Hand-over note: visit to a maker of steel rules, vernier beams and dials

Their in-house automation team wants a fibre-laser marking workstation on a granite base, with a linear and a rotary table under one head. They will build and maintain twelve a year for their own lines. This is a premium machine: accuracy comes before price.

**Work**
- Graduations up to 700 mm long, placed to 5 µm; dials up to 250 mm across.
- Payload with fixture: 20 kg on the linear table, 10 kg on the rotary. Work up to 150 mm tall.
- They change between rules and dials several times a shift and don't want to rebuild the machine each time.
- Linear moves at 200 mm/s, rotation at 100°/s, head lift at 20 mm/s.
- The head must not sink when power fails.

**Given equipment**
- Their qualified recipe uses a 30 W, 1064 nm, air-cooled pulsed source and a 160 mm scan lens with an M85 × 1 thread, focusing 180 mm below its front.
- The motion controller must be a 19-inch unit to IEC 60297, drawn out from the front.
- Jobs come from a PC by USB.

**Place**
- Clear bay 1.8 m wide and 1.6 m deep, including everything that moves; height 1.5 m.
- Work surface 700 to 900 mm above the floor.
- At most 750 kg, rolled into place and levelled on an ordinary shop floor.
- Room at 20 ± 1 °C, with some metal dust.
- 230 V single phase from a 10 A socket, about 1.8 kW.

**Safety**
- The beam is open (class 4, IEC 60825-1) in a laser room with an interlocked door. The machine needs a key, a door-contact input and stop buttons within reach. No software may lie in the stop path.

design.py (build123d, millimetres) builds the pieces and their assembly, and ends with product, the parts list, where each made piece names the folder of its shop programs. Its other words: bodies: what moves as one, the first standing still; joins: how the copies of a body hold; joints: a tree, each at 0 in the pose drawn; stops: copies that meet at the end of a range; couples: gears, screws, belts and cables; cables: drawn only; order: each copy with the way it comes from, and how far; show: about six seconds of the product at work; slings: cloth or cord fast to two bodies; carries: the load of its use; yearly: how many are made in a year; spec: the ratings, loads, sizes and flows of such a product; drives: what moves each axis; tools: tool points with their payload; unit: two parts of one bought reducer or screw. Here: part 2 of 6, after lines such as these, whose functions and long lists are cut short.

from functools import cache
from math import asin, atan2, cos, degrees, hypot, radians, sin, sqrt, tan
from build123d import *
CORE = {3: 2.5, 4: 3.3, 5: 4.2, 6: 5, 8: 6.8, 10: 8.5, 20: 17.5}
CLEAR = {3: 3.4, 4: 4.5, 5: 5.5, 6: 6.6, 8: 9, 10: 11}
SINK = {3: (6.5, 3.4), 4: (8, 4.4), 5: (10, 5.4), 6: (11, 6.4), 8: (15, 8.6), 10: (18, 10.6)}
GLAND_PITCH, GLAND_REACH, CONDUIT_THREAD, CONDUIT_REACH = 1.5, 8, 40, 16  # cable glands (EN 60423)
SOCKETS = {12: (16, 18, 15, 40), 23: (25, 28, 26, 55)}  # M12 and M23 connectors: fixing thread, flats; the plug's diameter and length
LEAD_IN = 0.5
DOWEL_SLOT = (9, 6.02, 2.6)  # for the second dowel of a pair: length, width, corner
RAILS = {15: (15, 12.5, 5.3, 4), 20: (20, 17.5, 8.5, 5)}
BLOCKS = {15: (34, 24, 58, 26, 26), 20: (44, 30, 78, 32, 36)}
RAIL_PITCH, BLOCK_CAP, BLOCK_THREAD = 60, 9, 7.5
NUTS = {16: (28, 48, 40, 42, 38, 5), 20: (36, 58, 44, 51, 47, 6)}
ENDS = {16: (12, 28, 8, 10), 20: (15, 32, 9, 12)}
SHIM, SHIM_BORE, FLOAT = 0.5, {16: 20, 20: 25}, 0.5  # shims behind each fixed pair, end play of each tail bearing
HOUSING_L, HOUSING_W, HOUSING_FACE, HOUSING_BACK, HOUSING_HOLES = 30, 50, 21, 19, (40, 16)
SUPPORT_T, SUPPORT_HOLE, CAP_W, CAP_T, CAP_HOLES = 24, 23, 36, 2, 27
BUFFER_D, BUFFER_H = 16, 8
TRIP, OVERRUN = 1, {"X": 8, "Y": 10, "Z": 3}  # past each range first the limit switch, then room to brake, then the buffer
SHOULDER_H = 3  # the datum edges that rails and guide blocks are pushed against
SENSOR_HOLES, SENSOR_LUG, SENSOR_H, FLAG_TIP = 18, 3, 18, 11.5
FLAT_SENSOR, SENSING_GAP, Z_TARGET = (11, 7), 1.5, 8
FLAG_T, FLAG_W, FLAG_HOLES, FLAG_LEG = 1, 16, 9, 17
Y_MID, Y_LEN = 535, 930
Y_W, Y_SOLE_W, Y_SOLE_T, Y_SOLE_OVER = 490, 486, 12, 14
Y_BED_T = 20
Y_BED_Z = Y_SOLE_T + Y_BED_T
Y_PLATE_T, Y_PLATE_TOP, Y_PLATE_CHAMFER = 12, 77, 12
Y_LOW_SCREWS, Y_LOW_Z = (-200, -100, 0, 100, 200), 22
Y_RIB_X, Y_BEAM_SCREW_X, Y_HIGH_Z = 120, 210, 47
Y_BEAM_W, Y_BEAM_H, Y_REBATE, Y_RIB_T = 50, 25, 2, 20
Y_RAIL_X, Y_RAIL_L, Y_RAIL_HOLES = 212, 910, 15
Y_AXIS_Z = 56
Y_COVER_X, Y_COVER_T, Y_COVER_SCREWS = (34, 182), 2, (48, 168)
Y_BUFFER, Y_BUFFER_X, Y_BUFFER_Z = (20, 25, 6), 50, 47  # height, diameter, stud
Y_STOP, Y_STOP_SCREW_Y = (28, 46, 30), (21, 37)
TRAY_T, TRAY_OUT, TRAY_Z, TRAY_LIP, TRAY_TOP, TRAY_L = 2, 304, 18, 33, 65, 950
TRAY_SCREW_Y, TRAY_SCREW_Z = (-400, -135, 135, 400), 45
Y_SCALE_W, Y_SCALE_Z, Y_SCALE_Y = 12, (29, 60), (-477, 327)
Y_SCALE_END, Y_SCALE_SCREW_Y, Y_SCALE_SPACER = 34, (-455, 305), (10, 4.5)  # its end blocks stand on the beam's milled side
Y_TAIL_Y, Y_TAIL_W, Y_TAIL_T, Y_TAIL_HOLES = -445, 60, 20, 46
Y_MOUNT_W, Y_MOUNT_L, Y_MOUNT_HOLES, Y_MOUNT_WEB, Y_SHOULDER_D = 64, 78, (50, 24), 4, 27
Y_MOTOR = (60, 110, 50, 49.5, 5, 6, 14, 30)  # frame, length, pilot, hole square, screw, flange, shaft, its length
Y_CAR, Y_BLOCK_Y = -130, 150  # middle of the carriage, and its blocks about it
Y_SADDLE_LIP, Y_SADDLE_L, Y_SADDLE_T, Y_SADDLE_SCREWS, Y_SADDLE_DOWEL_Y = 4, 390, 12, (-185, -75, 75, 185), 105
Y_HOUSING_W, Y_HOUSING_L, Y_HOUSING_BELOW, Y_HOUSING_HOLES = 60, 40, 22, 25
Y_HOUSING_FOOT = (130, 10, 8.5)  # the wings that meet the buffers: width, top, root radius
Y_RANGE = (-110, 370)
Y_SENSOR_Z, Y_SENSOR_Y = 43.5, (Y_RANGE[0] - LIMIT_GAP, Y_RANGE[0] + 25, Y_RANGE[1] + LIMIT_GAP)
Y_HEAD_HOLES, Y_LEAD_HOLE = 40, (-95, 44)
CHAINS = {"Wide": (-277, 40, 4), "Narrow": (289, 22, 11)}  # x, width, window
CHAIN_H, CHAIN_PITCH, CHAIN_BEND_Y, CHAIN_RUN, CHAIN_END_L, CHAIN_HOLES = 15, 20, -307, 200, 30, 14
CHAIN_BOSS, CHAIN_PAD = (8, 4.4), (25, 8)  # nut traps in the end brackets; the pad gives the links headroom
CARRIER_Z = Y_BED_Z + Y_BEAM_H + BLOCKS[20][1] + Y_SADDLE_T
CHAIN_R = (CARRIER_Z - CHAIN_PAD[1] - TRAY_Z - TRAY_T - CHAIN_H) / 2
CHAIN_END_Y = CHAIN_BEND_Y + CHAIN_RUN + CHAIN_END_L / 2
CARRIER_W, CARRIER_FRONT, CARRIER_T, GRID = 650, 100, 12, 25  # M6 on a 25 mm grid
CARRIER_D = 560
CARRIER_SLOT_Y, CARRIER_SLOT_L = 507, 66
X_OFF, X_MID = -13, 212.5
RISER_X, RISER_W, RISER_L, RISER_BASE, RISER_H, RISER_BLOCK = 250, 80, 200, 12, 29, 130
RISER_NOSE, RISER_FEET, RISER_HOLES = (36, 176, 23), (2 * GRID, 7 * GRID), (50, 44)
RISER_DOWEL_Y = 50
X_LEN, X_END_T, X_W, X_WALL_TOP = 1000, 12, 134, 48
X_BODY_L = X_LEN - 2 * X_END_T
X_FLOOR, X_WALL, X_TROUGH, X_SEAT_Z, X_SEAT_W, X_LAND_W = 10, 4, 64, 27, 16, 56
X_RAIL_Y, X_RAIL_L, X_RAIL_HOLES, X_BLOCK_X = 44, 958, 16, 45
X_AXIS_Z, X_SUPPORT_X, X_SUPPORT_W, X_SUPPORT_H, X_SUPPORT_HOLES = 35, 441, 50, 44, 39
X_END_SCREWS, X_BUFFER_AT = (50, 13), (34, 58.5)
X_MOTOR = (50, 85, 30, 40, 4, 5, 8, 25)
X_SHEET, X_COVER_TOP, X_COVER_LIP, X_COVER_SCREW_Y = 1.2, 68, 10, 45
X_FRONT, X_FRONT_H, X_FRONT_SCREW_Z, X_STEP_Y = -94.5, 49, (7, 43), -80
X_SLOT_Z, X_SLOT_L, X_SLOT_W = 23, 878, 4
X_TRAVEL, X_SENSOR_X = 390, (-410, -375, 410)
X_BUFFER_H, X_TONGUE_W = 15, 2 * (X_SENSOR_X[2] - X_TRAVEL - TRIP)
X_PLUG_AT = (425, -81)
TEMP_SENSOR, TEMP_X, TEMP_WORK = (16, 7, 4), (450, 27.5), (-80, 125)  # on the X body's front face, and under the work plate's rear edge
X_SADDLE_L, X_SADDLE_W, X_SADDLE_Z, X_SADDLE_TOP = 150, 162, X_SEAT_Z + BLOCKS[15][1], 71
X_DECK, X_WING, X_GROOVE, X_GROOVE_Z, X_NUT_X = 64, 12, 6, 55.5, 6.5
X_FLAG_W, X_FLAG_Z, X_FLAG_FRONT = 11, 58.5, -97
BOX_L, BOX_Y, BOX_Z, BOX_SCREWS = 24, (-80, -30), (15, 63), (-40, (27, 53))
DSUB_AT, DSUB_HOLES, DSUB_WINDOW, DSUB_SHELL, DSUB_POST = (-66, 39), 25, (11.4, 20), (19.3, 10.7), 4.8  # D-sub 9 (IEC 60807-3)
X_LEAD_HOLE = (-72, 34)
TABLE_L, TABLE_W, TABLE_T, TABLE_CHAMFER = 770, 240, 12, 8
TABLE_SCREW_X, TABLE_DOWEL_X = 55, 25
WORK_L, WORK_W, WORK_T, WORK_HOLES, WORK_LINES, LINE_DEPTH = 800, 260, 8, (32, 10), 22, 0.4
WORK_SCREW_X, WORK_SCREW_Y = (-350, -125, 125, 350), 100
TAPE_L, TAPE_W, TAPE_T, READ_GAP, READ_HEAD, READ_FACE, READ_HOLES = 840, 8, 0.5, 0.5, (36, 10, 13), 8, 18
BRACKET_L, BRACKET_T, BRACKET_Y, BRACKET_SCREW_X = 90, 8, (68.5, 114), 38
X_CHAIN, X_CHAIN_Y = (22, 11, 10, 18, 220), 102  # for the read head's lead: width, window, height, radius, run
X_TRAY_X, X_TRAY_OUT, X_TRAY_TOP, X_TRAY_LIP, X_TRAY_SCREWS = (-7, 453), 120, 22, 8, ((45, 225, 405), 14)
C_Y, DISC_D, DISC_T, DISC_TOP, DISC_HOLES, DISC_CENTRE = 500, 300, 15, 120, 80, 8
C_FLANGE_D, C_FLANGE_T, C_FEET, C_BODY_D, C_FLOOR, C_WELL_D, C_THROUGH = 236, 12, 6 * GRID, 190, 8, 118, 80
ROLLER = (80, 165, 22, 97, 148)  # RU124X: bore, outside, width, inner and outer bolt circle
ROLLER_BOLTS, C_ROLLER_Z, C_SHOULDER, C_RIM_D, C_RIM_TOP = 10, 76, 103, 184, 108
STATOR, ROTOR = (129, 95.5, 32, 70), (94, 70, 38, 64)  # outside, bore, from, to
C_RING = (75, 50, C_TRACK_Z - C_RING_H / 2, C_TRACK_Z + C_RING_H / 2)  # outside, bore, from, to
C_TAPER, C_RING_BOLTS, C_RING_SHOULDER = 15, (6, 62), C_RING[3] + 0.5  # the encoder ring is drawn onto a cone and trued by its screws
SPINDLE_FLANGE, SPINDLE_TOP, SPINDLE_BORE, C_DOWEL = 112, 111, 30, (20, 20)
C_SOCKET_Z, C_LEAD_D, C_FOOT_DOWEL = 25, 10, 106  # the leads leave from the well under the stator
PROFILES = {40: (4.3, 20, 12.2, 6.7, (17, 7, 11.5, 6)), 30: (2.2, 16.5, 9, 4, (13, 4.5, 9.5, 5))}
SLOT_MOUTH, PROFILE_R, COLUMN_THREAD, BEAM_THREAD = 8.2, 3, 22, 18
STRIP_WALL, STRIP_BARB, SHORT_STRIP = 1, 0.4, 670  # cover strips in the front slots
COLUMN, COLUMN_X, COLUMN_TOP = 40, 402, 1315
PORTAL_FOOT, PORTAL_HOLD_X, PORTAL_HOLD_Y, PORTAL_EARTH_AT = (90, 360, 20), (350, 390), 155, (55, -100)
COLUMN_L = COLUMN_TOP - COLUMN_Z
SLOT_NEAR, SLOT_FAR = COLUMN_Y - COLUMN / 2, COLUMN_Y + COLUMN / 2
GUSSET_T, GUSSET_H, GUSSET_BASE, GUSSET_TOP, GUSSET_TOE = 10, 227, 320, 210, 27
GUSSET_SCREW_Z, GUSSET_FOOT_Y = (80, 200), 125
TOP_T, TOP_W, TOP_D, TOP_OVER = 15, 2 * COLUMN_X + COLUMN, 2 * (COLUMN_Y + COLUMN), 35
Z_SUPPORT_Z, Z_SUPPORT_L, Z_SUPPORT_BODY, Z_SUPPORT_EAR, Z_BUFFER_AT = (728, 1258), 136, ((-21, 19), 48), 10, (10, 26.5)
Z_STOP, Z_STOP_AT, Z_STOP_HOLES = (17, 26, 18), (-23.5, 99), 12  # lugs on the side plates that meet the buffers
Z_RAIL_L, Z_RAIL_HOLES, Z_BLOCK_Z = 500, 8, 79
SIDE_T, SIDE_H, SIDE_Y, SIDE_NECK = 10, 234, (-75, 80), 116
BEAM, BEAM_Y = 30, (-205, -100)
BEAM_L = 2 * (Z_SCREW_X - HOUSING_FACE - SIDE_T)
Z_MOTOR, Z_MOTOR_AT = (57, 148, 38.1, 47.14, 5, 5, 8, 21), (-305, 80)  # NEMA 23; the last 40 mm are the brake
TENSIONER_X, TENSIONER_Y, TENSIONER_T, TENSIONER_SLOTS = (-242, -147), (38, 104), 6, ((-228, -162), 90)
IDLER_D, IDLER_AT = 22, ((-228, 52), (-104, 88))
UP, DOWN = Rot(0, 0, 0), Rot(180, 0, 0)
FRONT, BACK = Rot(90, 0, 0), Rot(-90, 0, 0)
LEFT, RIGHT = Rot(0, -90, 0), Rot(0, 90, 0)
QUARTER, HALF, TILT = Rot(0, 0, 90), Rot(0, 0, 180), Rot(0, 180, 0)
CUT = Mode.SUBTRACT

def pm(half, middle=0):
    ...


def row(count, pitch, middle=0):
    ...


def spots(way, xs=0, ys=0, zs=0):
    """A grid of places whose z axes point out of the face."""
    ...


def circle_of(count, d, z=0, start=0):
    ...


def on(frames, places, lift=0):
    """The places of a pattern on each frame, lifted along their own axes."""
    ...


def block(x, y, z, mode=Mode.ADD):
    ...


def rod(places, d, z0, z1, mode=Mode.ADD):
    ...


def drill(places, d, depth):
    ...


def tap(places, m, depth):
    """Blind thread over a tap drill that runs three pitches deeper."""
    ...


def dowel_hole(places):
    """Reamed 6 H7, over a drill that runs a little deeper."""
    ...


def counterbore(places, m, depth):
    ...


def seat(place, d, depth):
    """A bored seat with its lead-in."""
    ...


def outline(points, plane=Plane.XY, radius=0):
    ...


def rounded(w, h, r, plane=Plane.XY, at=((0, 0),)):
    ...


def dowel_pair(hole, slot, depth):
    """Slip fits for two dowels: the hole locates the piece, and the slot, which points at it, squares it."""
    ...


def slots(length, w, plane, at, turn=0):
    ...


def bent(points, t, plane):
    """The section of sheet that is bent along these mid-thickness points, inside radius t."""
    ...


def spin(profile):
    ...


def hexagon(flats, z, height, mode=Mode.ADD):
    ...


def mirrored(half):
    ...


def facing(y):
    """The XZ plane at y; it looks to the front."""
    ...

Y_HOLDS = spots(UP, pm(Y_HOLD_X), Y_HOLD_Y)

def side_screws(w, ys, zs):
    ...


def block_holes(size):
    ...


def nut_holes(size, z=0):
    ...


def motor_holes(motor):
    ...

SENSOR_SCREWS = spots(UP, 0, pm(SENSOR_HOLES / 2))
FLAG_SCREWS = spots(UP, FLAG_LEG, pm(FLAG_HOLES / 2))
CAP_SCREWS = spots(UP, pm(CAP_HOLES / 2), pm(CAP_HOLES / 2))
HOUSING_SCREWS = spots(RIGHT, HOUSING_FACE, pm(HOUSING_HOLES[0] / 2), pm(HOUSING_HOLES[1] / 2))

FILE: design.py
@cache
def make_coupling(d, length, screw, motor):
    with BuildPart() as coupling:
        rod([UP], d, 0, length)
        drill([UP], screw, length / 2 - 0.5)
        drill([Pos(0, 0, length)], motor, length / 2 + 0.5)
        with Locations(*spots(UP, d / 4, 0, (0, length))):
            Box(d / 2, 1, 0.6 * length, mode=CUT)  # clamp slits
    return coupling.part


@cache
def make_motor(motor, plug_z):
    """The flange lies on z = 0, the case below it, the lead's socket on its +y side."""
    frame, length, pilot, square, m, flange, shaft, _ = motor
    notch = frame - square + SINK[m][0]
    with BuildPart() as case:
        extrude(rounded(frame, frame, 3), -length)
        extrude(rounded(2 * notch, 2 * notch, 3, Plane.XY.offset(-flange),
                        [(x, y) for x in pm((frame + notch) / 2) for y in pm((frame + notch) / 2)]), -length, mode=CUT)
        with BuildSketch(Plane.XY.offset(14 - length)) as seam:
            Rectangle(frame + 2, frame + 2)
            Rectangle(frame - 1, frame - 1, mode=CUT)
        extrude(seam.sketch, 1, mode=CUT)
        rod([UP], pilot - 0.05, 0, 1.6)
        block(pm(10), (0, frame / 2 + 6), pm(8, plug_z))
        drill(motor_holes(motor), CLEAR[m], flange)
        drill([UP], shaft + 0.1, 30)
    return case.part


@cache
def make_motor_shaft(motor):
    d, out = motor[6:]
    with BuildPart() as shaft:
        rod([UP], d, -29.5, out)
        chamfer(shaft.edges().filter_by(GeomType.CIRCLE), LEAD_IN)
        if motor is Z_MOTOR:
            block(pm(d), (-d, 0.5 - d / 2), (2, out), CUT)
    return shaft.part


@cache
def make_nut_housing():
    with BuildPart() as housing:
        block((-HOUSING_BACK, HOUSING_FACE), pm(HOUSING_W / 2), pm(HOUSING_L / 2))
        seat(Pos(0, 0, HOUSING_L / 2), NUTS[16][0], HOUSING_L)
        tap(nut_holes(16, HOUSING_L / 2), 5, 12)
        tap(HOUSING_SCREWS, 4, 8)
    return housing.part


def bearing_seat():
    top = Pos(0, 0, SUPPORT_T)
    seat(top, ENDS[16][1], 2 * ENDS[16][2] + SHIM)
    drill([top], SUPPORT_HOLE, SUPPORT_T)
    tap(on(top, CAP_SCREWS), 3, 7)


@cache
def make_shims(size):
    with BuildPart() as pack:
        rod([UP], ENDS[size][1] - 0.1, 0, SHIM)
        Hole(SHIM_BORE[size] / 2)
    return pack.part


DISTANCE_RING = (ENDS[16][1] - 0.2, ENDS[16][2] - FLOAT)


@cache
def make_distance_ring():
    d, length = DISTANCE_RING
    with BuildPart() as ring:
        rod([UP], d, 0, length)
        Hole(SUPPORT_HOLE / 2)
    return ring.part


@cache
def make_bearing_cap():
    with BuildPart() as cap:
        extrude(rounded(CAP_W, CAP_W, 4), CAP_T)
        Hole(SUPPORT_HOLE / 2)
        drill(CAP_SCREWS, CLEAR[3], CAP_T)
    return cap.part


@cache
def make_buffer(height, d=BUFFER_D, m=4):
    with BuildPart() as buffer:
        rod([UP], d, 0, height)
        fillet(buffer.edges().sort_by(Axis.Z)[-1], 2)
        rod([UP], m, -1.25 * m, 0)
    return buffer.part


@cache
def make_sleeve(d, length, bore):
    with BuildPart() as sleeve:
        rod([UP], d, 0, length)
        Hole(bore / 2)
    return sleeve.part


@cache
def make_sensor():
    with BuildPart() as sensor:
        block(pm(6.5), pm(12.5), (0, SENSOR_LUG))
        block(pm(6.5), pm(3.5), (0, SENSOR_H))
        block(pm(2.5), pm(4), (9, SENSOR_H), CUT)
        drill(SENSOR_SCREWS, CLEAR[3], SENSOR_LUG)
    return sensor.part


@cache
def make_flat_sensor():
    length, h = FLAT_SENSOR
    with BuildPart() as sensor:
        block(pm(6.5), pm(12.5), (0, SENSOR_LUG))
        block(pm(6.5), pm(length / 2), (0, h))
        drill(SENSOR_SCREWS, CLEAR[3], SENSOR_LUG)
    return sensor.part


@cache
def make_sensor_lamp():
    with BuildPart() as lamp:
        rod([UP], 3, 0, 3)
        fillet(lamp.edges().sort_by(Axis.Z)[-1], 1.2)
    return lamp.part


def flag(*tip):
    m = FLAG_T / 2
    extrude(bent([(FLAG_LEG + 5, m), (0, m), *tip], FLAG_T, Plane.XZ), FLAG_W / 2, both=True)
    drill(FLAG_SCREWS, CLEAR[3], FLAG_T)


@cache
def make_y_flag():
    with BuildPart() as part:
        flag((0, Y_RIB_X - Y_RIB_T / 2 - Y_HOUSING_FOOT[0] / 2 - FLAG_TIP))
    return part.part


@cache
def make_z_flag():
    reach = BLOCKS[15][1] - FLAT_SENSOR[1] - SENSING_GAP - FLAG_T / 2
    with BuildPart() as part:
        flag((0, reach), (-Z_TARGET, reach))
    return part.part


# ---------------------------------------------------------------- Y stage
Y_END, Y_BEAM_X = Y_LEN / 2, (Y_W - Y_BEAM_W) / 2
Y_RAILS = spots(UP, pm(Y_RAIL_X), 0, Y_BED_Z + Y_BEAM_H)
Y_PLATE_LOW = spots(FRONT, Y_LOW_SCREWS, -Y_PLATE_T, Y_LOW_Z)
Y_REAR_LOW = Y_PLATE_LOW[:2] + Y_PLATE_LOW[3:]
Y_PLATE_HIGH = spots(FRONT, [*pm(Y_BEAM_SCREW_X), *pm(Y_RIB_X)], -Y_PLATE_T, Y_HIGH_Z)
Y_ENDS = (Y_RANGE[0] - OVERRUN["Y"], Y_RANGE[1] + OVERRUN["Y"])
Y_STOPS = [Pos(x, Y_CAR + end + way * (Y_HOUSING_L / 2 + Y_BUFFER[0])) * turn
           for end, way, turn in zip(Y_ENDS, (-1, 1), (HALF, UP)) for x in pm(Y_BUFFER_X)]
Y_STOP_SCREWS = spots(UP, 0, Y_STOP_SCREW_Y)
Y_STOP_BUFFER = Pos(0, 0, Y_BUFFER_Z - Y_BED_Z) * FRONT
Y_SOCKET = Pos(-Y_LEAD_HOLE[0], -Y_PLATE_T, Y_LEAD_HOLE[1]) * FRONT
Y_MOUNT_DOWELS = spots(DOWN, pm(Y_MOUNT_HOLES[0] / 2))
Y_SADDLE_DOWELS = spots(UP, 0, pm(Y_SADDLE_DOWEL_Y))
Y_SHOULDER_X = Y_RAIL_X + RAILS[20][0] / 2 - Y_BEAM_X
Y_PLATE_COVERS = spots(UP, [s * x for s in (-1, 1) for x in Y_COVER_SCREWS], -Y_PLATE_T / 2, Y_PLATE_TOP)
Y_MOUNT_SCREWS = spots(BACK, pm(Y_MOUNT_HOLES[0] / 2), 0, pm(Y_MOUNT_HOLES[1] / 2, Y_AXIS_Z))
Y_TAIL_SCREWS = spots(UP, pm(Y_TAIL_HOLES / 2))
Y_HOUSING_TOP = CARRIER_Z - Y_AXIS_Z
Y_HOUSING_SCREWS = spots(UP, pm(Y_HOUSING_HOLES / 2), pm(Y_HOUSING_HOLES / 2))
Y_FLAG = Pos(-Y_HOUSING_FOOT[0] / 2, 0, Y_SENSOR_Z - Y_AXIS_Z) * LEFT
Y_SENSORS = spots(RIGHT, Y_RIB_T / 2, [Y_CAR + y for y in Y_SENSOR_Y], Y_SENSOR_Z - Y_BED_Z)
Y_HEAD_X = Y_W / 2 + Y_SCALE_SPACER[1] + Y_SCALE_W / 2
Y_HEAD_SCREWS = spots(UP, 0, pm(Y_HEAD_HOLES / 2))
CHAIN_SCREWS = spots(UP, 0, pm(CHAIN_HOLES / 2))


def both_ends(length, x, z):
    return spots(FRONT, x, -length / 2, z) + spots(BACK, x, length / 2, z)


def chain_ends(height=CHAIN_H, radius=CHAIN_R, run=CHAIN_RUN):
    """The fixing faces of a chain's moving and fixed brackets."""
    return [turn * Pos(0, run + CHAIN_END_L / 2, radius + height / 2) for turn in (UP, TILT)]


@cache
def make_y_sole():
    with BuildPart() as sole:
        extrude(rounded(Y_SOLE_W, Y_LEN + 2 * Y_SOLE_OVER, 3), Y_SOLE_T)
        drill(Y_HOLDS, CLEAR[8], Y_SOLE_T)
    return sole.part


@cache
def make_y_bed():
    top = Pos(0, 0, Y_BED_T)
    with BuildPart() as bed:
        block(pm(Y_W / 2), pm(Y_END), (0, Y_BED_T))
        counterbore(on(top, Y_HOLDS), 8, Y_BED_T)
        for side in (-1, 1):  # the beams lie against these shoulders
            block((side * (Y_W / 2 - Y_BEAM_W), side * Y_W / 2), pm(Y_END), (Y_BED_T - Y_REBATE, Y_BED_T), CUT)
        tap(spots(UP, pm(Y_RAIL_X), row(Y_RAIL_HOLES, RAIL_PITCH), Y_BED_T - Y_REBATE), 5, 11)
        tap(on(top, on(Y_STOPS, Y_STOP_SCREWS)), 6, 13.5)
        tap(on(top * Pos(0, Y_TAIL_Y), Y_TAIL_SCREWS), 5, 13)
        tap(both_ends(Y_LEN, Y_LOW_SCREWS, Y_LOW_Z - Y_SOLE_T), 6, 12)
    return bed.part


@cache
def make_y_beam():
    with BuildPart() as beam:
        block(pm(Y_BEAM_W / 2), pm(Y_END), (-Y_REBATE, Y_BEAM_H))
        block((Y_SHOULDER_X, Y_BEAM_W / 2), pm(Y_END), (Y_BEAM_H, Y_BEAM_H + SHOULDER_H))
        drill(spots(UP, Y_RAIL_X - Y_BEAM_X, row(Y_RAIL_HOLES, RAIL_PITCH), Y_BEAM_H), CLEAR[5], Y_BEAM_H + Y_REBATE)
        tap(both_ends(Y_LEN, Y_BEAM_SCREW_X - Y_BEAM_X, Y_HIGH_Z - Y_BED_Z), 8, 16)
        tap(spots(RIGHT, Y_BEAM_W / 2, TRAY_SCREW_Y + Y_SCALE_SCREW_Y, TRAY_SCREW_Z - Y_BED_Z), 4, 11)
    return beam.part


@cache
def make_y_stop():
    w, length, h = Y_STOP
    with BuildPart() as stop:
        block(pm(w / 2), (0, length), (0, h))
        counterbore(on(Pos(0, 0, h), Y_STOP_SCREWS), 6, h)
        tap([Y_STOP_BUFFER], Y_BUFFER[2], 10)
    return stop.part


@cache
def make_y_rib():
    with BuildPart() as rib:
        block(pm(Y_RIB_T / 2), pm(Y_END), (0, Y_PLATE_TOP - Y_BED_Z))
        tap(both_ends(Y_LEN, 0, Y_HIGH_Z - Y_BED_Z), 8, 16)
        tap(on(Y_SENSORS, SENSOR_SCREWS), 3, 6)
    return rib.part


def y_end_plate(low_screws):
    x, c = Y_W / 2, Y_PLATE_CHAMFER
    extrude(outline(mirrored([(x, Y_SOLE_T), (x, Y_PLATE_TOP - c), (x - c, Y_PLATE_TOP)]), Plane.XZ), Y_PLATE_T)
    counterbore(low_screws, 6, Y_PLATE_T)
    drill(Y_PLATE_HIGH, CLEAR[8], Y_PLATE_T)
    tap(Y_PLATE_COVERS, 3, 7)


@cache
def make_y_front_plate():
    with BuildPart() as plate:
        y_end_plate(Y_PLATE_LOW)
    return plate.part


@cache
def make_y_rear_plate():
    with BuildPart() as plate:
        y_end_plate(Y_REAR_LOW)
        drill(spots(BACK, 0, 0, Y_AXIS_Z), Y_SHOULDER_D, Y_PLATE_T)
        counterbore(Y_MOUNT_SCREWS, 6, Y_PLATE_T)
        drill(spots(BACK, pm(Y_MOUNT_HOLES[0] / 2), 0, Y_AXIS_Z), 6.02, Y_PLATE_T)  # dowels, slip fit
        drill([Y_SOCKET], SOCKETS[12][0], Y_PLATE_T)
    return plate.part


@cache
def make_y_cover():
    middle = sum(Y_COVER_X) / 2
    with BuildPart() as cover:
        extrude(rounded(Y_COVER_X[1] - Y_COVER_X[0], Y_LEN + 2 * Y_PLATE_T, 1), Y_COVER_T)
        drill(spots(UP, [x - middle for x in Y_COVER_SCREWS], pm(Y_END + Y_PLATE_T / 2)), CLEAR[3], Y_COVER_T)
    return cover.part


@cache
def make_tray():
    m, w = TRAY_T / 2, TRAY_OUT - Y_W / 2
    with BuildPart() as tray:
        extrude(bent([(m, TRAY_TOP - TRAY_Z), (m, m), (w - m, m), (w - m, TRAY_LIP - TRAY_Z)], TRAY_T, Plane.XZ), TRAY_L / 2, both=True)
        drill(spots(LEFT, 0, TRAY_SCREW_Y, TRAY_SCREW_Z - TRAY_Z), CLEAR[4], TRAY_T)
        drill(spots(LEFT, 0, Y_SCALE_SCREW_Y, TRAY_SCREW_Z - TRAY_Z), Y_SCALE_SPACER[0] + 3, TRAY_T)
        ends = [Pos(abs(x) - Y_W / 2, CHAIN_END_Y if x > 0 else -CHAIN_END_Y) for x, _, _ in CHAINS.values()]
        drill(on(ends, CHAIN_SCREWS), CLEAR[3], TRAY_T)
    return tray.part


@cache
def make_y_tail_block():
    _, outside, width, _ = ENDS[20]
    top = Y_PLATE_TOP - Y_BED_Z
    axis = Pos(0, Y_TAIL_T / 2, Y_AXIS_Z - Y_BED_Z) * BACK
    with BuildPart() as tail:
        block(pm(Y_TAIL_W / 2), pm(Y_TAIL_T / 2), (0, top))
        seat(axis, outside, width + 2 * FLOAT)
        drill([axis], Y_SHOULDER_D, Y_TAIL_T)
        counterbore(on(Pos(0, 0, top), Y_TAIL_SCREWS), 5, top)
    return tail.part


@cache
def make_y_motor_mount():
    _, outside, width, _ = ENDS[20]
    top, room = Pos(0, 0, Y_MOUNT_L), Y_MOUNT_L - 2 * width - SHIM - Y_MOUNT_WEB
    with BuildPart() as mount:
        block(pm(Y_MOUNT_W / 2), pm(Y_MOUNT_W / 2), (0, Y_MOUNT_L))
        seat(DOWN, outside, 2 * width + SHIM)
        seat(top, Y_MOTOR[2], room)
        drill([UP], Y_SHOULDER_D, Y_MOUNT_L - room)
        tap(spots(DOWN, pm(Y_MOUNT_HOLES[0] / 2), pm(Y_MOUNT_HOLES[1] / 2)), 6, 12)
        tap(on(top, motor_holes(Y_MOTOR)), 5, 12)
        dowel_hole(Y_MOUNT_DOWELS)
        drill(spots(FRONT, 0, -Y_MOUNT_W / 2, (35, 59)), 13, 12)  # for the key of the coupling's clamps
    return mount.part


@cache
def make_y_nut_housing():
    face = Pos(0, Y_HOUSING_L / 2) * BACK
    w, wing, root = Y_HOUSING_FOOT
    with BuildPart() as housing:
        with BuildSketch(Plane.XZ) as front:
            Polygon(*mirrored([(w / 2, -Y_HOUSING_BELOW), (w / 2, wing), (Y_HOUSING_W / 2, wing), (Y_HOUSING_W / 2, Y_HOUSING_TOP)]), align=None)
            fillet(front.vertices().sort_by_distance((0, wing))[:2], root)
        extrude(front.sketch, Y_HOUSING_L / 2, both=True)
        seat(face, NUTS[20][0], Y_HOUSING_L)
        tap(on(face, nut_holes(20)), 6, 12)
        tap(on(Pos(0, 0, Y_HOUSING_TOP), Y_HOUSING_SCREWS), 6, 12)
        tap(on(Y_FLAG, FLAG_SCREWS), 3, 6)
    return housing.part


Y_SADDLE_BLOCKS = on(spots(UP, 0, pm(Y_BLOCK_Y), Y_SADDLE_T - BLOCKS[20][1]), block_holes(20))


@cache
def make_y_saddle():
    with BuildPart() as saddle:
        half = BLOCKS[20][0] / 2
        block((-half - Y_SADDLE_LIP, half), pm(Y_SADDLE_L / 2), (0, Y_SADDLE_T))
        block((-half - Y_SADDLE_LIP, -half), pm(Y_SADDLE_L / 2), (-SHOULDER_H, 0))
        dowel_hole(on(Pos(0, 0, Y_SADDLE_T), Y_SADDLE_DOWELS))
        with Locations(*Y_SADDLE_BLOCKS):
            CounterBoreHole(CLEAR[5] / 2, 4.5, SINK[5][1], Y_SADDLE_T)
        drill(spots(UP, 0, Y_SADDLE_SCREWS, Y_SADDLE_T), 6, Y_SADDLE_T)
    return saddle.part


CARRIER_MID = CARRIER_FRONT + CARRIER_D / 2
CAR = Pos(0, Y_MID + Y_CAR - CARRIER_MID)
CARRIER_SCREWS = on(CAR, spots(UP, pm(Y_RAIL_X), Y_SADDLE_SCREWS) + Y_HOUSING_SCREWS)
CARRIER_HEAD_SCREWS = on(CAR * Pos(Y_HEAD_X, 0), Y_HEAD_SCREWS)
CARRIER_CHAIN_SCREWS = on([Pos(x, Y_MID + CHAIN_END_Y - CARRIER_MID) for x, _, _ in CHAINS.values()], CHAIN_SCREWS)
RISER_DOWELS, C_FOOT_DOWELS = spots(DOWN, 0, pm(RISER_DOWEL_Y)), spots(DOWN, pm(C_FOOT_DOWEL))
CARRIER_DOWELS = (on(CAR * Pos(-Y_RAIL_X, 0), Y_SADDLE_DOWELS) + on(spots(UP, pm(RISER_X), X_MID - CARRIER_MID), RISER_DOWELS)
                  + on(Pos(0, C_Y - CARRIER_MID), C_FOOT_DOWELS))


@cache
def make_carrier():
    taken = [p.position for p in CARRIER_SCREWS + CARRIER_HEAD_SCREWS + CARRIER_CHAIN_SCREWS + CARRIER_DOWELS]
    slot_y = CARRIER_SLOT_Y - CARRIER_MID
    grid = spots(UP, row(CARRIER_W // GRID - 1, GRID), [GRID * k - CARRIER_D / 2 for k in range(1, CARRIER_D // GRID)])
    grid = [p for p in grid if min((p.position - q).length for q in taken) > 11.5 and not any(
        abs(p.position.X - x) < w / 2 + 8 and abs(p.position.Y - slot_y) < CARRIER_SLOT_L / 2 + 8 for x, w, _ in CHAINS.values())]
    grid = [p for p in grid if hypot(p.position.X, p.position.Y + CARRIER_MID - C_Y) > C_FOOT_DOWEL - 1]  # shut under the rotary table's encoder
    with BuildPart() as carrier:
        extrude(rounded(CARRIER_W, CARRIER_D, 3), -CARRIER_T)
        for x, w, _ in CHAINS.values():
            extrude(rounded(w, CARRIER_SLOT_L, 6, at=[(x, slot_y)]), -CARRIER_T, mode=CUT)
        counterbore(CARRIER_SCREWS, 6, CARRIER_T)
        counterbore(CARRIER_HEAD_SCREWS, 4, CARRIER_T)
        counterbore(CARRIER_CHAIN_SCREWS, 3, CARRIER_T)
        drill(grid, 6, CARRIER_T)
        for hole, slot in zip(CARRIER_DOWELS[::2], CARRIER_DOWELS[1::2]):
            dowel_pair(hole, slot, CARRIER_T)
    return carrier.part


@cache
def make_y_scale():
    with BuildPart() as scale:
        block(pm(Y_SCALE_W / 2 - 0.3), Y_SCALE_Y, Y_SCALE_Z)
        chamfer(scale.edges().filter_by(Axis.Y), 1)
        for end, inward in zip(Y_SCALE_Y, (1, -1)):
            block(pm(Y_SCALE_W / 2), (end, end + inward * Y_SCALE_END), Y_SCALE_Z)
        drill(spots(RIGHT, Y_SCALE_W / 2, Y_SCALE_SCREW_Y, TRAY_SCREW_Z), CLEAR[4], Y_SCALE_W)
        drill(spots(FRONT, 3, Y_SCALE_Y[0], (Y_SCALE_Z[0] + 4, Y_SCALE_Z[1] - 4)), 3, 2)
    return scale.part


@cache
def make_y_read_head():
    with BuildPart() as head:
        block(pm(Y_SCALE_W / 2 - 1), pm(30), (Y_SCALE_Z[1] + 0.5 - CARRIER_Z, 0))
        drill(Y_HEAD_SCREWS, 4, 7)
    return head.part


@cache
def make_chain(width, window, height=CHAIN_H, radius=CHAIN_R, run=CHAIN_RUN):
    """About the centre of its bend; both runs go to +y."""
    def band(line_width):
        with BuildSketch(Plane.YZ) as side:
            with BuildLine():
                Line((run, radius), (0, radius))
                CenterArc((0, 0), radius, 90, 180)
                Line((0, -radius), (run, -radius))
            trace(line_width=line_width)
        return side.sketch

    in_bend, ends = round(radians(180) * radius / CHAIN_PITCH), chain_ends(height, radius, run)
    links = spots(UP, 0, row(run // CHAIN_PITCH, CHAIN_PITCH, run / 2), pm(radius))
    links += [Rot(a, 0, 0) * Pos(0, 0, radius) for a in row(in_bend, 180 / in_bend, 90)]
    with BuildPart() as chain:
        extrude(band(height), width / 2, both=True)
        extrude(band(height - 4), width / 2 - 2, both=True, mode=CUT)
        with Locations(*links):
            Box(width - 8, window, height + 2, mode=CUT)
            with Locations(*spots(UP, pm(width / 2))):
                Box(1.2, 1.5, height + 2, mode=CUT)
        with Locations(*ends):
            block(pm(width / 2), pm(CHAIN_END_L / 2), (-height, 0))
            block(pm(width / 2 - 2), pm(CHAIN_END_L / 2), (-height, -2), CUT)
        rod(on(ends, CHAIN_SCREWS), CHAIN_BOSS[0], -CHAIN_BOSS[1], 0)
        drill(on(ends, CHAIN_SCREWS), CLEAR[3], CHAIN_BOSS[1])
        with BuildSketch(*on(ends, CHAIN_SCREWS, -2)):
            RegularPolygon(HEXAGON[3][0] / 2, 6, major_radius=False)
        extrude(amount=-CHAIN_BOSS[1], mode=CUT)
    return chain.part


@cache
def make_chain_pad():
    w, t = CHAIN_PAD
    with BuildPart() as pad:
        block(pm(w / 2), pm(CHAIN_END_L / 2), (0, t))
        drill(CHAIN_SCREWS, CLEAR[3], t)
    return pad.part


# ---------------------------------------------------------------- X module
RISER_FOOT_SCREWS = spots(UP, pm(RISER_FEET[0] / 2), pm(RISER_FEET[1] / 2), RISER_BASE)
RISER_SCREWS = spots(UP, pm(RISER_HOLES[0] / 2), pm(RISER_HOLES[1] / 2))
X_RISERS = spots(UP, pm(RISER_X, -X_OFF), 0, X_FLOOR)
X_RAILS = spots(QUARTER, 0, pm(X_RAIL_Y), X_SEAT_Z)
X_SUPPORT_SCREWS = spots(DOWN, pm(X_SUPPORT_X), pm(X_SUPPORT_HOLES / 2))
X_SENSORS = spots(FRONT * QUARTER, X_SENSOR_X, -X_W / 2, X_SLOT_Z)
X_TRAY_FIXINGS = spots(BACK, X_TRAY_SCREWS[0], X_W / 2, X_TRAY_SCREWS[1])
X_SHOULDER_Y = X_RAIL_Y + RAILS[15][0] / 2
X_SECTION = mirrored([(X_W / 2, 0), (X_W / 2, X_WALL_TOP), (X_W / 2 - X_WALL, X_WALL_TOP), (X_W / 2 - X_WALL, X_SEAT_Z + SHOULDER_H),
                      (X_SHOULDER_Y, X_SEAT_Z + SHOULDER_H), (X_SHOULDER_Y, X_SEAT_Z),
                      (X_RAIL_Y - X_SEAT_W / 2, X_SEAT_Z), (X_RAIL_Y - X_SEAT_W / 2, X_SEAT_Z - 1),
                      (X_TROUGH / 2, X_SEAT_Z - 1), (X_TROUGH / 2, X_FLOOR - 1), (X_LAND_W / 2, X_FLOOR - 1), (X_LAND_W / 2, X_FLOOR)])
X_END_X = (X_LEN - X_END_T) / 2
X_COVER_SCREWS = spots(UP, pm(X_END_X), pm(X_COVER_SCREW_Y), X_COVER_TOP)
X_FRONT_SCREWS = spots(FRONT, pm(X_END_X), X_FRONT, X_FRONT_SCREW_Z)
X_SADDLE_BLOCKS = on(spots(QUARTER, pm(X_BLOCK_X), pm(X_RAIL_Y), X_DECK - BLOCKS[15][1]), block_holes(15))
X_SADDLE_NUT = spots(UP, pm(HOUSING_HOLES[1] / 2, X_NUT_X), pm(HOUSING_HOLES[0] / 2), X_DECK)
X_FLAG_SCREWS = spots(FRONT, pm(FLAG_HOLES / 2), -X_SADDLE_W / 2, X_FLAG_Z)
WING_Y = (X_SADDLE_W - X_WING) / 2
TABLE_SCREWS = spots(UP, pm(TABLE_SCREW_X), pm(WING_Y))
TABLE_DOWELS = spots(UP, pm(TABLE_DOWEL_X), WING_Y)
WORK_SCREWS = spots(UP, WORK_SCREW_X, pm(WORK_SCREW_Y))
WORK_X, WORK_Y = row(WORK_HOLES[0], GRID), row(WORK_HOLES[1], GRID)
LINE_X = WORK_X[:WORK_LINES]
DSUB = Pos(-BOX_L, *DSUB_AT) * LEFT

DSUB_SCREWS = spots(UP, pm(DSUB_HOLES / 2))
BOX_FIXINGS = spots(LEFT, -BOX_L, *BOX_SCREWS)
READ_THREADS = spots(UP, pm(READ_HOLES / 2))
BRACKET_Z = X_SADDLE_Z - BRACKET_T
BRACKET_SCREWS = spots(UP, pm(BRACKET_SCREW_X), WING_Y)
X_HEAD = Pos(0, X_W / 2 + TAPE_T + READ_GAP + READ_FACE, BRACKET_Z)
TAPE_Z = BRACKET_Z - READ_HEAD[1] / 2
X_CHAIN_AT = Pos(X_CHAIN[4] + CHAIN_END_L / 2, X_CHAIN_Y, BRACKET_Z - X_CHAIN[2] / 2 - X_CHAIN[3]) * QUARTER
X_MOVING_SCREWS, X_FIXED_SCREWS = (on(X_CHAIN_AT * end, CHAIN_SCREWS) for end in chain_ends(*X_CHAIN[2:]))
X_TRAY_Z = BRACKET_Z - X_CHAIN[2] - 2 * X_CHAIN[3] - TRAY_T


@cache
def make_riser():
    w, length, h = RISER_NOSE
    with BuildPart() as riser:
        extrude(rounded(RISER_W, RISER_L, 3), RISER_BASE)
        with BuildSketch() as plan:
            Rectangle(RISER_W, RISER_BLOCK)
            Rectangle(w, length)
            fillet(plan.vertices().filter_by(lambda v: abs(v.X) < w and abs(v.Y) < length / 2 - 1), 5.5)
        extrude(plan.sketch, h)
        block(pm(RISER_W / 2), pm(RISER_BLOCK / 2), (0, RISER_H))
        counterbore(RISER_FOOT_SCREWS, 6, RISER_BASE)
        tap(on(Pos(0, 0, RISER_H), RISER_SCREWS), 5, 9)
        dowel_hole([Pos(0, 0, RISER_H), *RISER_DOWELS])
    return riser.part


@cache
def make_x_body():
    with BuildPart() as body:
        extrude(outline(X_SECTION, Plane.YZ), X_BODY_L / 2, both=True)
        tap(spots(UP, row(X_RAIL_HOLES, RAIL_PITCH), pm(X_RAIL_Y), X_SEAT_Z), 4, 10)
        counterbore(on(X_RISERS, RISER_SCREWS), 5, X_FLOOR)
        drill(X_RISERS[:1], 6.02, X_FLOOR)  # one dowel locates the body, the other squares it in a slot
        extrude(rounded(*DOWEL_SLOT, at=[(RISER_X - X_OFF, 0)]), X_FLOOR, mode=CUT)
        counterbore(X_SUPPORT_SCREWS, 5, X_FLOOR)
        for way, side in ((LEFT, -1), (RIGHT, 1)):
            tap(spots(way, side * X_BODY_L / 2, pm(X_END_SCREWS[0]), X_END_SCREWS[1]), 5, 11)
        tap(on(X_SENSORS, SENSOR_SCREWS), 3, 6)
        tap(X_TRAY_FIXINGS, 4, 8)
    return body.part


def x_end_block(side):
    front, top = X_FRONT + X_SHEET, X_COVER_TOP - X_SHEET
    points = [(front, 0), (X_W / 2, 0), (X_W / 2, top), (X_STEP_Y, top), (X_STEP_Y, X_FRONT_H), (front, X_FRONT_H)]
    with BuildSketch(Plane.YZ) as face:
        Polygon(*points, align=None)
        fillet(face.vertices().sort_by_distance((X_STEP_Y, X_FRONT_H))[0], 5.5)
    extrude(face.sketch, X_END_T / 2, both=True)
    outward, inward = (LEFT, RIGHT)[::-side]
    counterbore(spots(outward, side * X_END_T / 2, pm(X_END_SCREWS[0]), X_END_SCREWS[1]), 5, X_END_T)
    tap(spots(inward, -side * X_END_T / 2, *X_BUFFER_AT), 4, 6.5)
    tap(spots(UP, 0, pm(X_COVER_SCREW_Y), top), 3, 6)
    tap(spots(FRONT, 0, front, X_FRONT_SCREW_Z), 3, 6)


@cache
def make_x_motor_end():
    face = Pos(-X_END_T / 2, 0, X_AXIS_Z) * LEFT
    with BuildPart() as end:
        x_end_block(-1)
        seat(face, X_MOTOR[2], X_END_T)
        drill(on(face, motor_holes(X_MOTOR)) + spots(LEFT, -X_END_T / 2, *BOX_SCREWS), 4, X_END_T)
        drill(spots(LEFT, -X_END_T / 2, *X_LEAD_HOLE), 6.6, X_END_T)
    return end.part


@cache
def make_x_idle_end():
    with BuildPart() as end:
        x_end_block(1)
    return end.part


@cache
def make_x_support():
    below = X_AXIS_Z - X_FLOOR
    with BuildPart() as support:
        block((-below, X_SUPPORT_H - below), pm(X_SUPPORT_W / 2), (0, SUPPORT_T))
        bearing_seat()
        tap(spots(LEFT, -below, pm(X_SUPPORT_HOLES / 2), SUPPORT_T / 2), 5, 9.5)
    return support.part


@cache
def make_x_saddle():
    span, inner = pm(X_SADDLE_L / 2), X_SADDLE_W / 2 - X_WING
    with BuildPart() as saddle:
        block(span, pm(X_SADDLE_W / 2), (X_SADDLE_Z, X_SADDLE_TOP))
        block(span, pm(inner), (X_DECK, X_SADDLE_TOP), CUT)
        for side in (-1, 1):  # the cover's lips run in these grooves
            block(span, (side * inner, side * (inner - X_GROOVE)), (X_GROOVE_Z, X_DECK), CUT)
        block(span, pm(HOUSING_W / 2 + 1), (X_SADDLE_Z, X_AXIS_Z + HOUSING_FACE), CUT)
        counterbore(X_SADDLE_BLOCKS + X_SADDLE_NUT, 4, X_DECK - X_SADDLE_Z)
        tap(on(Pos(0, 0, X_SADDLE_TOP), TABLE_SCREWS), 6, 12)
        dowel_hole(on(Pos(0, 0, X_SADDLE_TOP), TABLE_DOWELS))
        tap(X_FLAG_SCREWS, 3, 6)
        counterbore(on(Pos(0, 0, X_SADDLE_TOP), BRACKET_SCREWS), 4, X_SADDLE_TOP - X_SADDLE_Z)
    return saddle.part


@cache
def make_x_cover():
    y, z = (X_W - X_SHEET) / 2, X_COVER_TOP - X_SHEET / 2
    with BuildPart() as cover:
        extrude(bent(mirrored([(y, X_COVER_TOP - X_COVER_LIP), (y, z)]), X_SHEET, Plane.YZ), X_BODY_L / 2 - 0.5, both=True)
        block(pm(X_LEN / 2), pm(X_W / 2 - 3), pm(X_SHEET / 2, z))
        drill(X_COVER_SCREWS, CLEAR[3], X_SHEET)
    return cover.part


@cache
def make_sensor_cover():
    m = X_SHEET / 2
    y, back = X_FRONT + m, -X_W / 2 - 0.5
    with BuildPart() as cover:
        extrude(bent([(back, m), (y, m), (y, X_FRONT_H - m), (back, X_FRONT_H - m)], X_SHEET, Plane.YZ), X_BODY_L / 2 - 0.5, both=True)
        block(pm(X_LEN / 2), pm(m, y), (3, X_FRONT_H - 3))
        extrude(slots(X_SLOT_L, X_SLOT_W, facing(X_FRONT), [(0, X_SLOT_Z)]), -X_SHEET, mode=CUT)
        drill(X_FRONT_SCREWS, CLEAR[3], X_SHEET)
        drill([Pos(*X_PLUG_AT)], 10, X_SHEET)
    return cover.part


@cache
def make_blanking_plug():
    with BuildPart() as plug:
        spin([(0, -3), (4.8, -3), (5.4, -X_SHEET), (5, -X_SHEET), (5, 0), (8, 0), (8, 3), (6, 5), (0, 5)])
    return plug.part


@cache
def make_x_flag():
    back, step = -(X_SADDLE_W + FLAG_T) / 2, X_FRONT_H + 2
    with BuildPart() as part:
        path = [(back, X_FLAG_Z + 4.5), (back, step), (X_FLAG_FRONT, step), (X_FLAG_FRONT, X_SLOT_Z), (-X_W / 2 - FLAG_TIP, X_SLOT_Z)]
        extrude(bent(path, FLAG_T, Plane.YZ), X_FLAG_W / 2, both=True)
        block(pm(FLAG_HOLES), pm(FLAG_T / 2, back), pm(4.5, X_FLAG_Z))
        block(pm(X_TONGUE_W / 2), (X_FRONT + 3, path[-1][0]), pm(FLAG_T / 2, X_SLOT_Z))
        drill(X_FLAG_SCREWS, CLEAR[3], FLAG_T)
    return part.part


@cache
def make_lead_box():
    with BuildPart() as box:
        block((-BOX_L, 0), BOX_Y, BOX_Z)
        extrude(rounded(22, 40, 5.5, Plane.YZ, [DSUB_AT]), 4 - BOX_L, mode=CUT)
        extrude(rounded(*DSUB_WINDOW, 2.6, Plane.YZ, [DSUB_AT]), -BOX_L, mode=CUT)
        drill(on(DSUB, DSUB_SCREWS), 3, 4)
        counterbore(BOX_FIXINGS, 4, BOX_L)
    return box.part


@cache
def make_dsub_socket():
    with BuildPart() as socket:
        extrude(rounded(31, 12.5, 1), 1)
        extrude(rounded(*DSUB_SHELL, 2.6), -4)
        extrude(rounded(14, 6, 1), -8)
        extrude(rounded(16, 8, 2.5), 6)
        drill(DSUB_SCREWS, CLEAR[3], 1)
    return socket.part


@cache
def make_dsub_plug():
    with BuildPart() as plug:
        extrude(outline(mirrored([(9, 0), (9, DSUB_POST), (16, DSUB_POST), (16, 9), (9, 9), (9, 14), (9.5, 15), (9.5, 38), (6, 43)]), Plane.XZ), 8, both=True)
        extrude(rounded(16.2, 8.2, 2.5), 5.5, mode=CUT)
        drill(DSUB_SCREWS, CLEAR[3], 9)
        drill(spots(FRONT, pm(6), -8, 32), 4.5, 1)
    return plug.part


@cache
def make_dsub_post():
    with BuildPart() as post:
        hexagon(5, 0, DSUB_POST)
        rod([UP], 3, -6, 0)
        drill([Pos(0, 0, DSUB_POST)], 3, DSUB_POST - 0.3)
    return post.part


@cache
def make_table():
    with BuildPart() as table:
        block(pm(TABLE_L / 2), pm(TABLE_W / 2), (-TABLE_T, 0))
        chamfer(table.edges().filter_by(Axis.Y).group_by(Axis.Z)[0], TABLE_CHAMFER)
        counterbore(TABLE_SCREWS, 6, TABLE_T)
        drill(TABLE_DOWELS, 6.02, TABLE_T)
        drill(WORK_SCREWS, 4, TABLE_T)
    return table.part


@cache
def make_work_plate():
    with BuildPart() as plate:
        extrude(rounded(WORK_L, WORK_W, 2), -WORK_T)
        for plane, across, along in ((facing(WORK_Y[-1]), LINE_X, WORK_Y), (Plane.YZ.offset(LINE_X[0]), WORK_Y, LINE_X)):
            with BuildSketch(plane) as lines:  # engraved setting lines
                with Locations(*[(u, 0) for u in across]):
                    Polygon((-LINE_DEPTH, 0), (0, -LINE_DEPTH), (LINE_DEPTH, 0), align=None)
            extrude(lines.sketch, along[-1] - along[0], mode=CUT)
        counterbore(WORK_SCREWS, 4, WORK_T)
        drill(spots(UP, WORK_X, WORK_Y), 6, WORK_T)
    return plate.part


@cache
def make_tape_scale():
    with BuildPart() as tape:
        block(pm(TAPE_L / 2), pm(TAPE_W / 2), (0, TAPE_T))
    return tape.part


@cache
def make_temperature_sensor():
    length, w, h = TEMP_SENSOR
    with BuildPart() as sensor:
        block(pm(length / 2), pm(w / 2), (0, h))
    return sensor.part


@cache
def make_read_bracket():
    with BuildPart() as bracket:
        block(pm(BRACKET_L / 2), BRACKET_Y, (BRACKET_Z, X_SADDLE_Z))
        drill(on(Pos(0, 0, X_SADDLE_Z), BRACKET_SCREWS), 4, BRACKET_T)
        counterbore(on(UP, on(X_HEAD, READ_THREADS) + X_MOVING_SCREWS, BRACKET_T), 3, BRACKET_T)
    return bracket.part


@cache
def make_x_tray():
    m = TRAY_T / 2
    wall, floor, lip = X_W / 2 + m, X_TRAY_Z + m, X_TRAY_OUT - m
    with BuildPart() as tray:
        path = [(wall, X_TRAY_TOP), (wall, floor), (lip, floor), (lip, X_TRAY_LIP)]
        extrude(bent(path, TRAY_T, Plane.YZ.offset(X_TRAY_X[0])), X_TRAY_X[1] - X_TRAY_X[0])
        drill(X_TRAY_FIXINGS, CLEAR[4], TRAY_T)
        drill(on(Pos(-X_OFF, 0), X_FIXED_SCREWS), CLEAR[3], TRAY_T)
    return tray.part


@cache
def make_read_head():
    """Its fixing face lies on z = 0; it reads toward -y."""
    length, depth, h = READ_HEAD
    with BuildPart() as head:
        block(pm(length / 2), (-READ_FACE, h - READ_FACE), (-depth, 0))
        drill(READ_THREADS, 3, 7)
    return head.part


# ---------------------------------------------------------------- rotary table
ROLLER_TOP = C_ROLLER_Z + ROLLER[2]
DISC_Z = DISC_TOP - DISC_T
ROLLER_IN, ROLLER_OUT = (circle_of(ROLLER_BOLTS, d, 0, 90 / ROLLER_BOLTS) for d in ROLLER[3:])
C_FOOT_SCREWS = spots(UP, pm(C_FEET / 2), pm(C_FEET / 2), C_FLANGE_T)
# Two opposed heads cancel what eccentricity is left; their gaps are gauged through the floor's opening.
C_HEADS = [turn * Pos(0, C_RING[0] / 2 + READ_GAP + READ_FACE, C_FLOOR) * TILT for turn in (UP, HALF)]
C_RING_SCREWS = [place * DOWN for place in circle_of(*C_RING_BOLTS)]
C_CONE = [(C_RING[1] / 2 + (z - C_RING[2]) * tan(radians(C_TAPER)), z) for z in (C_RING[2] - 1, C_RING_SHOULDER)]
C_SOCKETS = side_screws(C_BODY_D, 0, C_SOCKET_Z)
C_HOUSING_OUT = [(C_FLANGE_D / 2, 0), (C_FLANGE_D / 2, C_FLANGE_T), (C_BODY_D / 2, C_FLANGE_T), (C_BODY_D / 2, C_SHOULDER),
                 (C_RIM_D / 2, C_SHOULDER), (C_RIM_D / 2, C_RIM_TOP)]
C_HOUSING_IN = [(ROLLER[1] / 2 + 1, C_RIM_TOP), (ROLLER[1] / 2, C_RIM_TOP - 1), (ROLLER[1] / 2, C_ROLLER_Z),
                (STATOR[0] / 2 + 1, C_ROLLER_Z), (STATOR[0] / 2, C_ROLLER_Z - 1), (STATOR[0] / 2, STATOR[2]),
                (C_WELL_D / 2, STATOR[2]), (C_WELL_D / 2, C_FLOOR), (C_THROUGH / 2, C_FLOOR), (C_THROUGH / 2, 0)]
SPINDLE_OUT = [*C_CONE, (ROTOR[1] / 2 - LEAD_IN, C_RING_SHOULDER), (ROTOR[1] / 2, C_RING_SHOULDER + LEAD_IN), (ROTOR[1] / 2, ROTOR[3]),
               (ROLLER[0] / 2 - 1, ROTOR[3]), (ROLLER[0] / 2, ROTOR[3] + 1), (ROLLER[0] / 2, ROLLER_TOP),
               (SPINDLE_FLANGE / 2 - 0.02, ROLLER_TOP), (SPINDLE_FLANGE / 2 - 0.02, SPINDLE_TOP - 1), (SPINDLE_FLANGE / 2 - 1, SPINDLE_TOP)]
DISC_IN = [(C_RIM_D / 2 + 1, DISC_Z), (C_RIM_D / 2 + 1, C_RIM_TOP + 1), (SPINDLE_FLANGE / 2, C_RIM_TOP + 1), (SPINDLE_FLANGE / 2, SPINDLE_TOP)]


@cache
def make_rotary_housing():
    with BuildPart() as housing:
        spin(C_HOUSING_OUT + C_HOUSING_IN)
        counterbore(C_FOOT_SCREWS, 6, C_FLANGE_T)
        tap(on(UP, ROLLER_OUT, C_ROLLER_Z), 5, 11)
        counterbore(on(C_HEADS, READ_THREADS, C_FLOOR), 3, C_FLOOR)
        dowel_hole(C_FOOT_DOWELS)
        drill(C_SOCKETS, SOCKETS[12][0], 11)
        drill(C_SOCKETS, SOCKETS[12][0] - GLAND_PITCH, 16)
        drill(C_SOCKETS, C_LEAD_D, (C_BODY_D - C_WELL_D) / 2 + 1)
    return housing.part


@cache
def make_spindle():
    with BuildPart() as spindle:
        spin([*SPINDLE_OUT, (SPINDLE_BORE / 2, SPINDLE_TOP), (SPINDLE_BORE / 2, SPINDLE_OUT[0][1])])
        counterbore(on(UP, ROLLER_IN, SPINDLE_TOP), 5, SPINDLE_TOP - ROLLER_TOP)
        tap(circle_of(4, DISC_HOLES, SPINDLE_TOP), 5, 8)
        dowel_hole([Pos(*C_DOWEL, SPINDLE_TOP)])
        tap(on(Pos(0, 0, C_RING_SHOULDER), C_RING_SCREWS), 3, 6)
    return spindle.part


@cache
def make_disc():
    r = DISC_D / 2
    with BuildPart() as disc:
        spin([*DISC_IN, (DISC_CENTRE / 2, SPINDLE_TOP), (DISC_CENTRE / 2, DISC_TOP), (r - LEAD_IN, DISC_TOP), (r, DISC_TOP - LEAD_IN),
              (r, DISC_Z + LEAD_IN), (r - LEAD_IN, DISC_Z)])
        counterbore(circle_of(4, DISC_HOLES, DISC_TOP), 5, DISC_T)
        drill([Pos(*C_DOWEL, DISC_TOP)], 6.02, DISC_T)
    return disc.part


ROLLER_SPLIT = 124


@cache
def make_roller_inner():
    with BuildPart() as ring:
        rod([UP], ROLLER_SPLIT - 0.1, -ROLLER[2] + 0.3, -0.3)
        rod([UP], SPINDLE_FLANGE + 2, -ROLLER[2], 0)
        Hole(ROLLER[0] / 2)
        drill(ROLLER_IN, 5, 10)
    return ring.part


@cache
def make_roller_outer():
    with BuildPart() as ring:
        rod([UP], ROLLER[1] - 0.02, -ROLLER[2], 0)
        Hole(ROLLER_SPLIT / 2)
        counterbore(ROLLER_OUT, 5, ROLLER[2])
    return ring.part


@cache
def make_glued_ring(sizes, outer):
    """Stator or rotor, with room for the adhesive on the side that is bonded."""
    outside, bore, z0, z1 = sizes
    with BuildPart() as ring:
        rod([UP], outside - 0.06 * outer, 0, z1 - z0)
        Hole(bore / 2 + 0.03 * (not outer))
    return ring.part


@cache
def make_encoder_ring():
    outside, bore, z0, z1 = C_RING
    with BuildPart() as ring:
        spin([(bore / 2, z0), (outside / 2, z0), (outside / 2, z1), (bore / 2 + (z1 - z0) * tan(radians(C_TAPER)), z1)])
        counterbore(on(Pos(0, 0, z0), C_RING_SCREWS), 3, z1 - z0)
    return ring.part


# ---------------------------------------------------------------- portal
def profile_outline(size):
    """A size x 2 size section with six slots; its four corners come with their radius."""
    lip, inner, depth, flank, _ = PROFILES[size]
    half = [(SLOT_MOUTH / 2, 0), (SLOT_MOUTH / 2, lip), (inner / 2, lip), (inner / 2, flank), (inner / 2 - depth + flank, depth)]
    slot = [(-u, v) for u, v in half] + half[::-1]
    points = [(u, v - size) for u, v in slot] + [(size / 2, -size, PROFILE_R)]
    points += [(size / 2 - v, y + u) for y in pm(size / 2) for u, v in slot] + [(size / 2, size, PROFILE_R)]
    return points + [(-p[0], -p[1], *p[2:]) for p in points]


def profile_void(size):
    x, y, knee, crown = PROFILES[size][4]
    top = knee + y - crown
    return mirrored([(crown, -top), (knee, -y), (x, -y), (x, y), (knee, y), (crown, top)])


def profile(size, length, thread):
    with BuildSketch() as section:
        Polygon(*[p[:2] for p in profile_outline(size)], align=None)
        fillet(section.vertices().filter_by(lambda v: abs(v.X) + abs(v.Y) > 1.5 * size - 0.1), PROFILE_R)
        Polygon(*profile_void(size), align=None, mode=CUT)
        with Locations(*[(0, y) for y in pm(size / 2)]):
            Circle(CORE[8] / 2, mode=CUT)
    extrude(section.sketch, length / 2, both=True)
    drill(spots(UP, 0, pm(size / 2), pm(length / 2)), 8, thread)


CORE_Y = (-SLOT_FAR, -SLOT_NEAR, SLOT_NEAR, SLOT_FAR)
FOOT_HOLDS = spots(UP, [COLUMN_X - x for x in PORTAL_HOLD_X], pm(PORTAL_HOLD_Y), PORTAL_FOOT[2])
GUSSET_COLUMN_SCREWS = spots(LEFT, -GUSSET_T, pm(SLOT_FAR), GUSSET_SCREW_Z)
GUSSET_FOOT_SCREWS = spots(LEFT, -GUSSET_T, pm(GUSSET_FOOT_Y), PORTAL_FOOT[2] / 2)
TOP_SCREWS = spots(UP, pm(COLUMN_X), CORE_Y, TOP_T)
STEPPER_SCREWS = on(Pos(*Z_MOTOR_AT) * DOWN, motor_holes(Z_MOTOR))
TENSIONER_SCREWS = spots(DOWN, *TENSIONER_SLOTS)
Z_SUPPORT_SCREWS = spots(RIGHT, Z_SUPPORT_EAR, pm(SLOT_NEAR), SUPPORT_T / 2)
SIDE_BLOCK_SCREWS = on(spots(RIGHT * QUARTER, SIDE_T - BLOCKS[15][1], pm(SLOT_NEAR), pm(Z_BLOCK_Z)), block_holes(15))
SIDE_NUT_SCREWS = on(Pos(SIDE_T - HOUSING_FACE, 0), HOUSING_SCREWS)
SIDE_BEAM_SCREWS = spots(LEFT, 0, BEAM_Y, pm(BEAM / 2))
Z_FLAG = Pos(0, SLOT_FAR - Z_TARGET / 2) * LEFT * Rot(0, 0, -90)
Z_STOPS = spots(LEFT * QUARTER, 0, Z_STOP_AT[0], pm(Z_STOP_AT[1]))
Z_STOP_SCREWS = spots(UP, 0, pm(Z_STOP_HOLES / 2))


@cache
def make_column():
    with BuildPart() as column:
        profile(COLUMN, COLUMN_L, COLUMN_THREAD)
    return column.part


@cache
def make_crossbeam():
    with BuildPart() as beam:
        profile(BEAM, BEAM_L, BEAM_THREAD)
    return beam.part


@cache
def make_slot_nut(size, m, count=1, pitch=0):
    """The profile's face lies on z = 0; the nut slides along y, and its sprung ball keeps it where it is put."""
    lip, _, depth = PROFILES[size][:3]
    with BuildPart() as nut:
        section = mirrored([(3.8, 2 - lip if lip > 3 else 1.5 - lip), (3.8, -lip), (6, -lip), (6, -lip - size / 10 + 0.5), (4, -lip - size / 8 - 0.5)])
        extrude(outline(section, Plane.XZ), (count - 1) * pitch / 2 + (8 if count > 1 else 11), both=True)
        drill(spots(UP, 0, row(count, pitch)), m, 12)
        with Locations((0, 0 if count > 1 else 7.5, 2.5 - depth)):
            Sphere(2.5)
    return nut.part


@cache
def make_slot_strip(size, length):
    """The profile's face lies on z = 0; the strip runs along y."""
    lip, x = PROFILES[size][0], SLOT_MOUTH / 2 - 0.05
    half = [(x, 0), (x, -lip), (SLOT_MOUTH / 2 + STRIP_BARB, -lip), (x - 0.3, -lip - 2), (x - STRIP_WALL, -lip - 2), (x - STRIP_WALL, -STRIP_WALL)]
    with BuildPart() as strip:
        extrude(outline(mirrored(half), Plane.XZ), length / 2, both=True)
    return strip.part


@cache
def make_portal_foot():
    w, length, t = PORTAL_FOOT
    with BuildPart() as foot:
        block((-COLUMN / 2, w - COLUMN / 2), pm(length / 2), (0, t))
        counterbore(FOOT_HOLDS, 10, t)
        counterbore(spots(DOWN, 0, CORE_Y), 8, t)
        tap(spots(LEFT, -COLUMN / 2, pm(GUSSET_FOOT_Y), t / 2), 6, 10)
        tap([Pos(*PORTAL_EARTH_AT, t)], 4, 9)
    return foot.part


@cache
def make_gusset():
    with BuildPart() as gusset:
        extrude(outline(mirrored([(GUSSET_BASE / 2, 0), (GUSSET_BASE / 2, GUSSET_TOE), (GUSSET_TOP / 2, GUSSET_H)]), Plane.YZ, 2), -GUSSET_T)
        counterbore(GUSSET_COLUMN_SCREWS + GUSSET_FOOT_SCREWS, 6, GUSSET_T)
    return gusset.part


@cache
def make_top_plate():
    with BuildPart() as plate:
        extrude(rounded(TOP_W, TOP_D + TOP_OVER, PROFILE_R, at=[(0, TOP_OVER / 2)]), TOP_T)
        counterbore(TOP_SCREWS, 8, TOP_T)
        tap(STEPPER_SCREWS + TENSIONER_SCREWS, 5, 10.5)
        tap([Pos(*IDLER_AT[1]) * DOWN], 6, 8)
    return plate.part
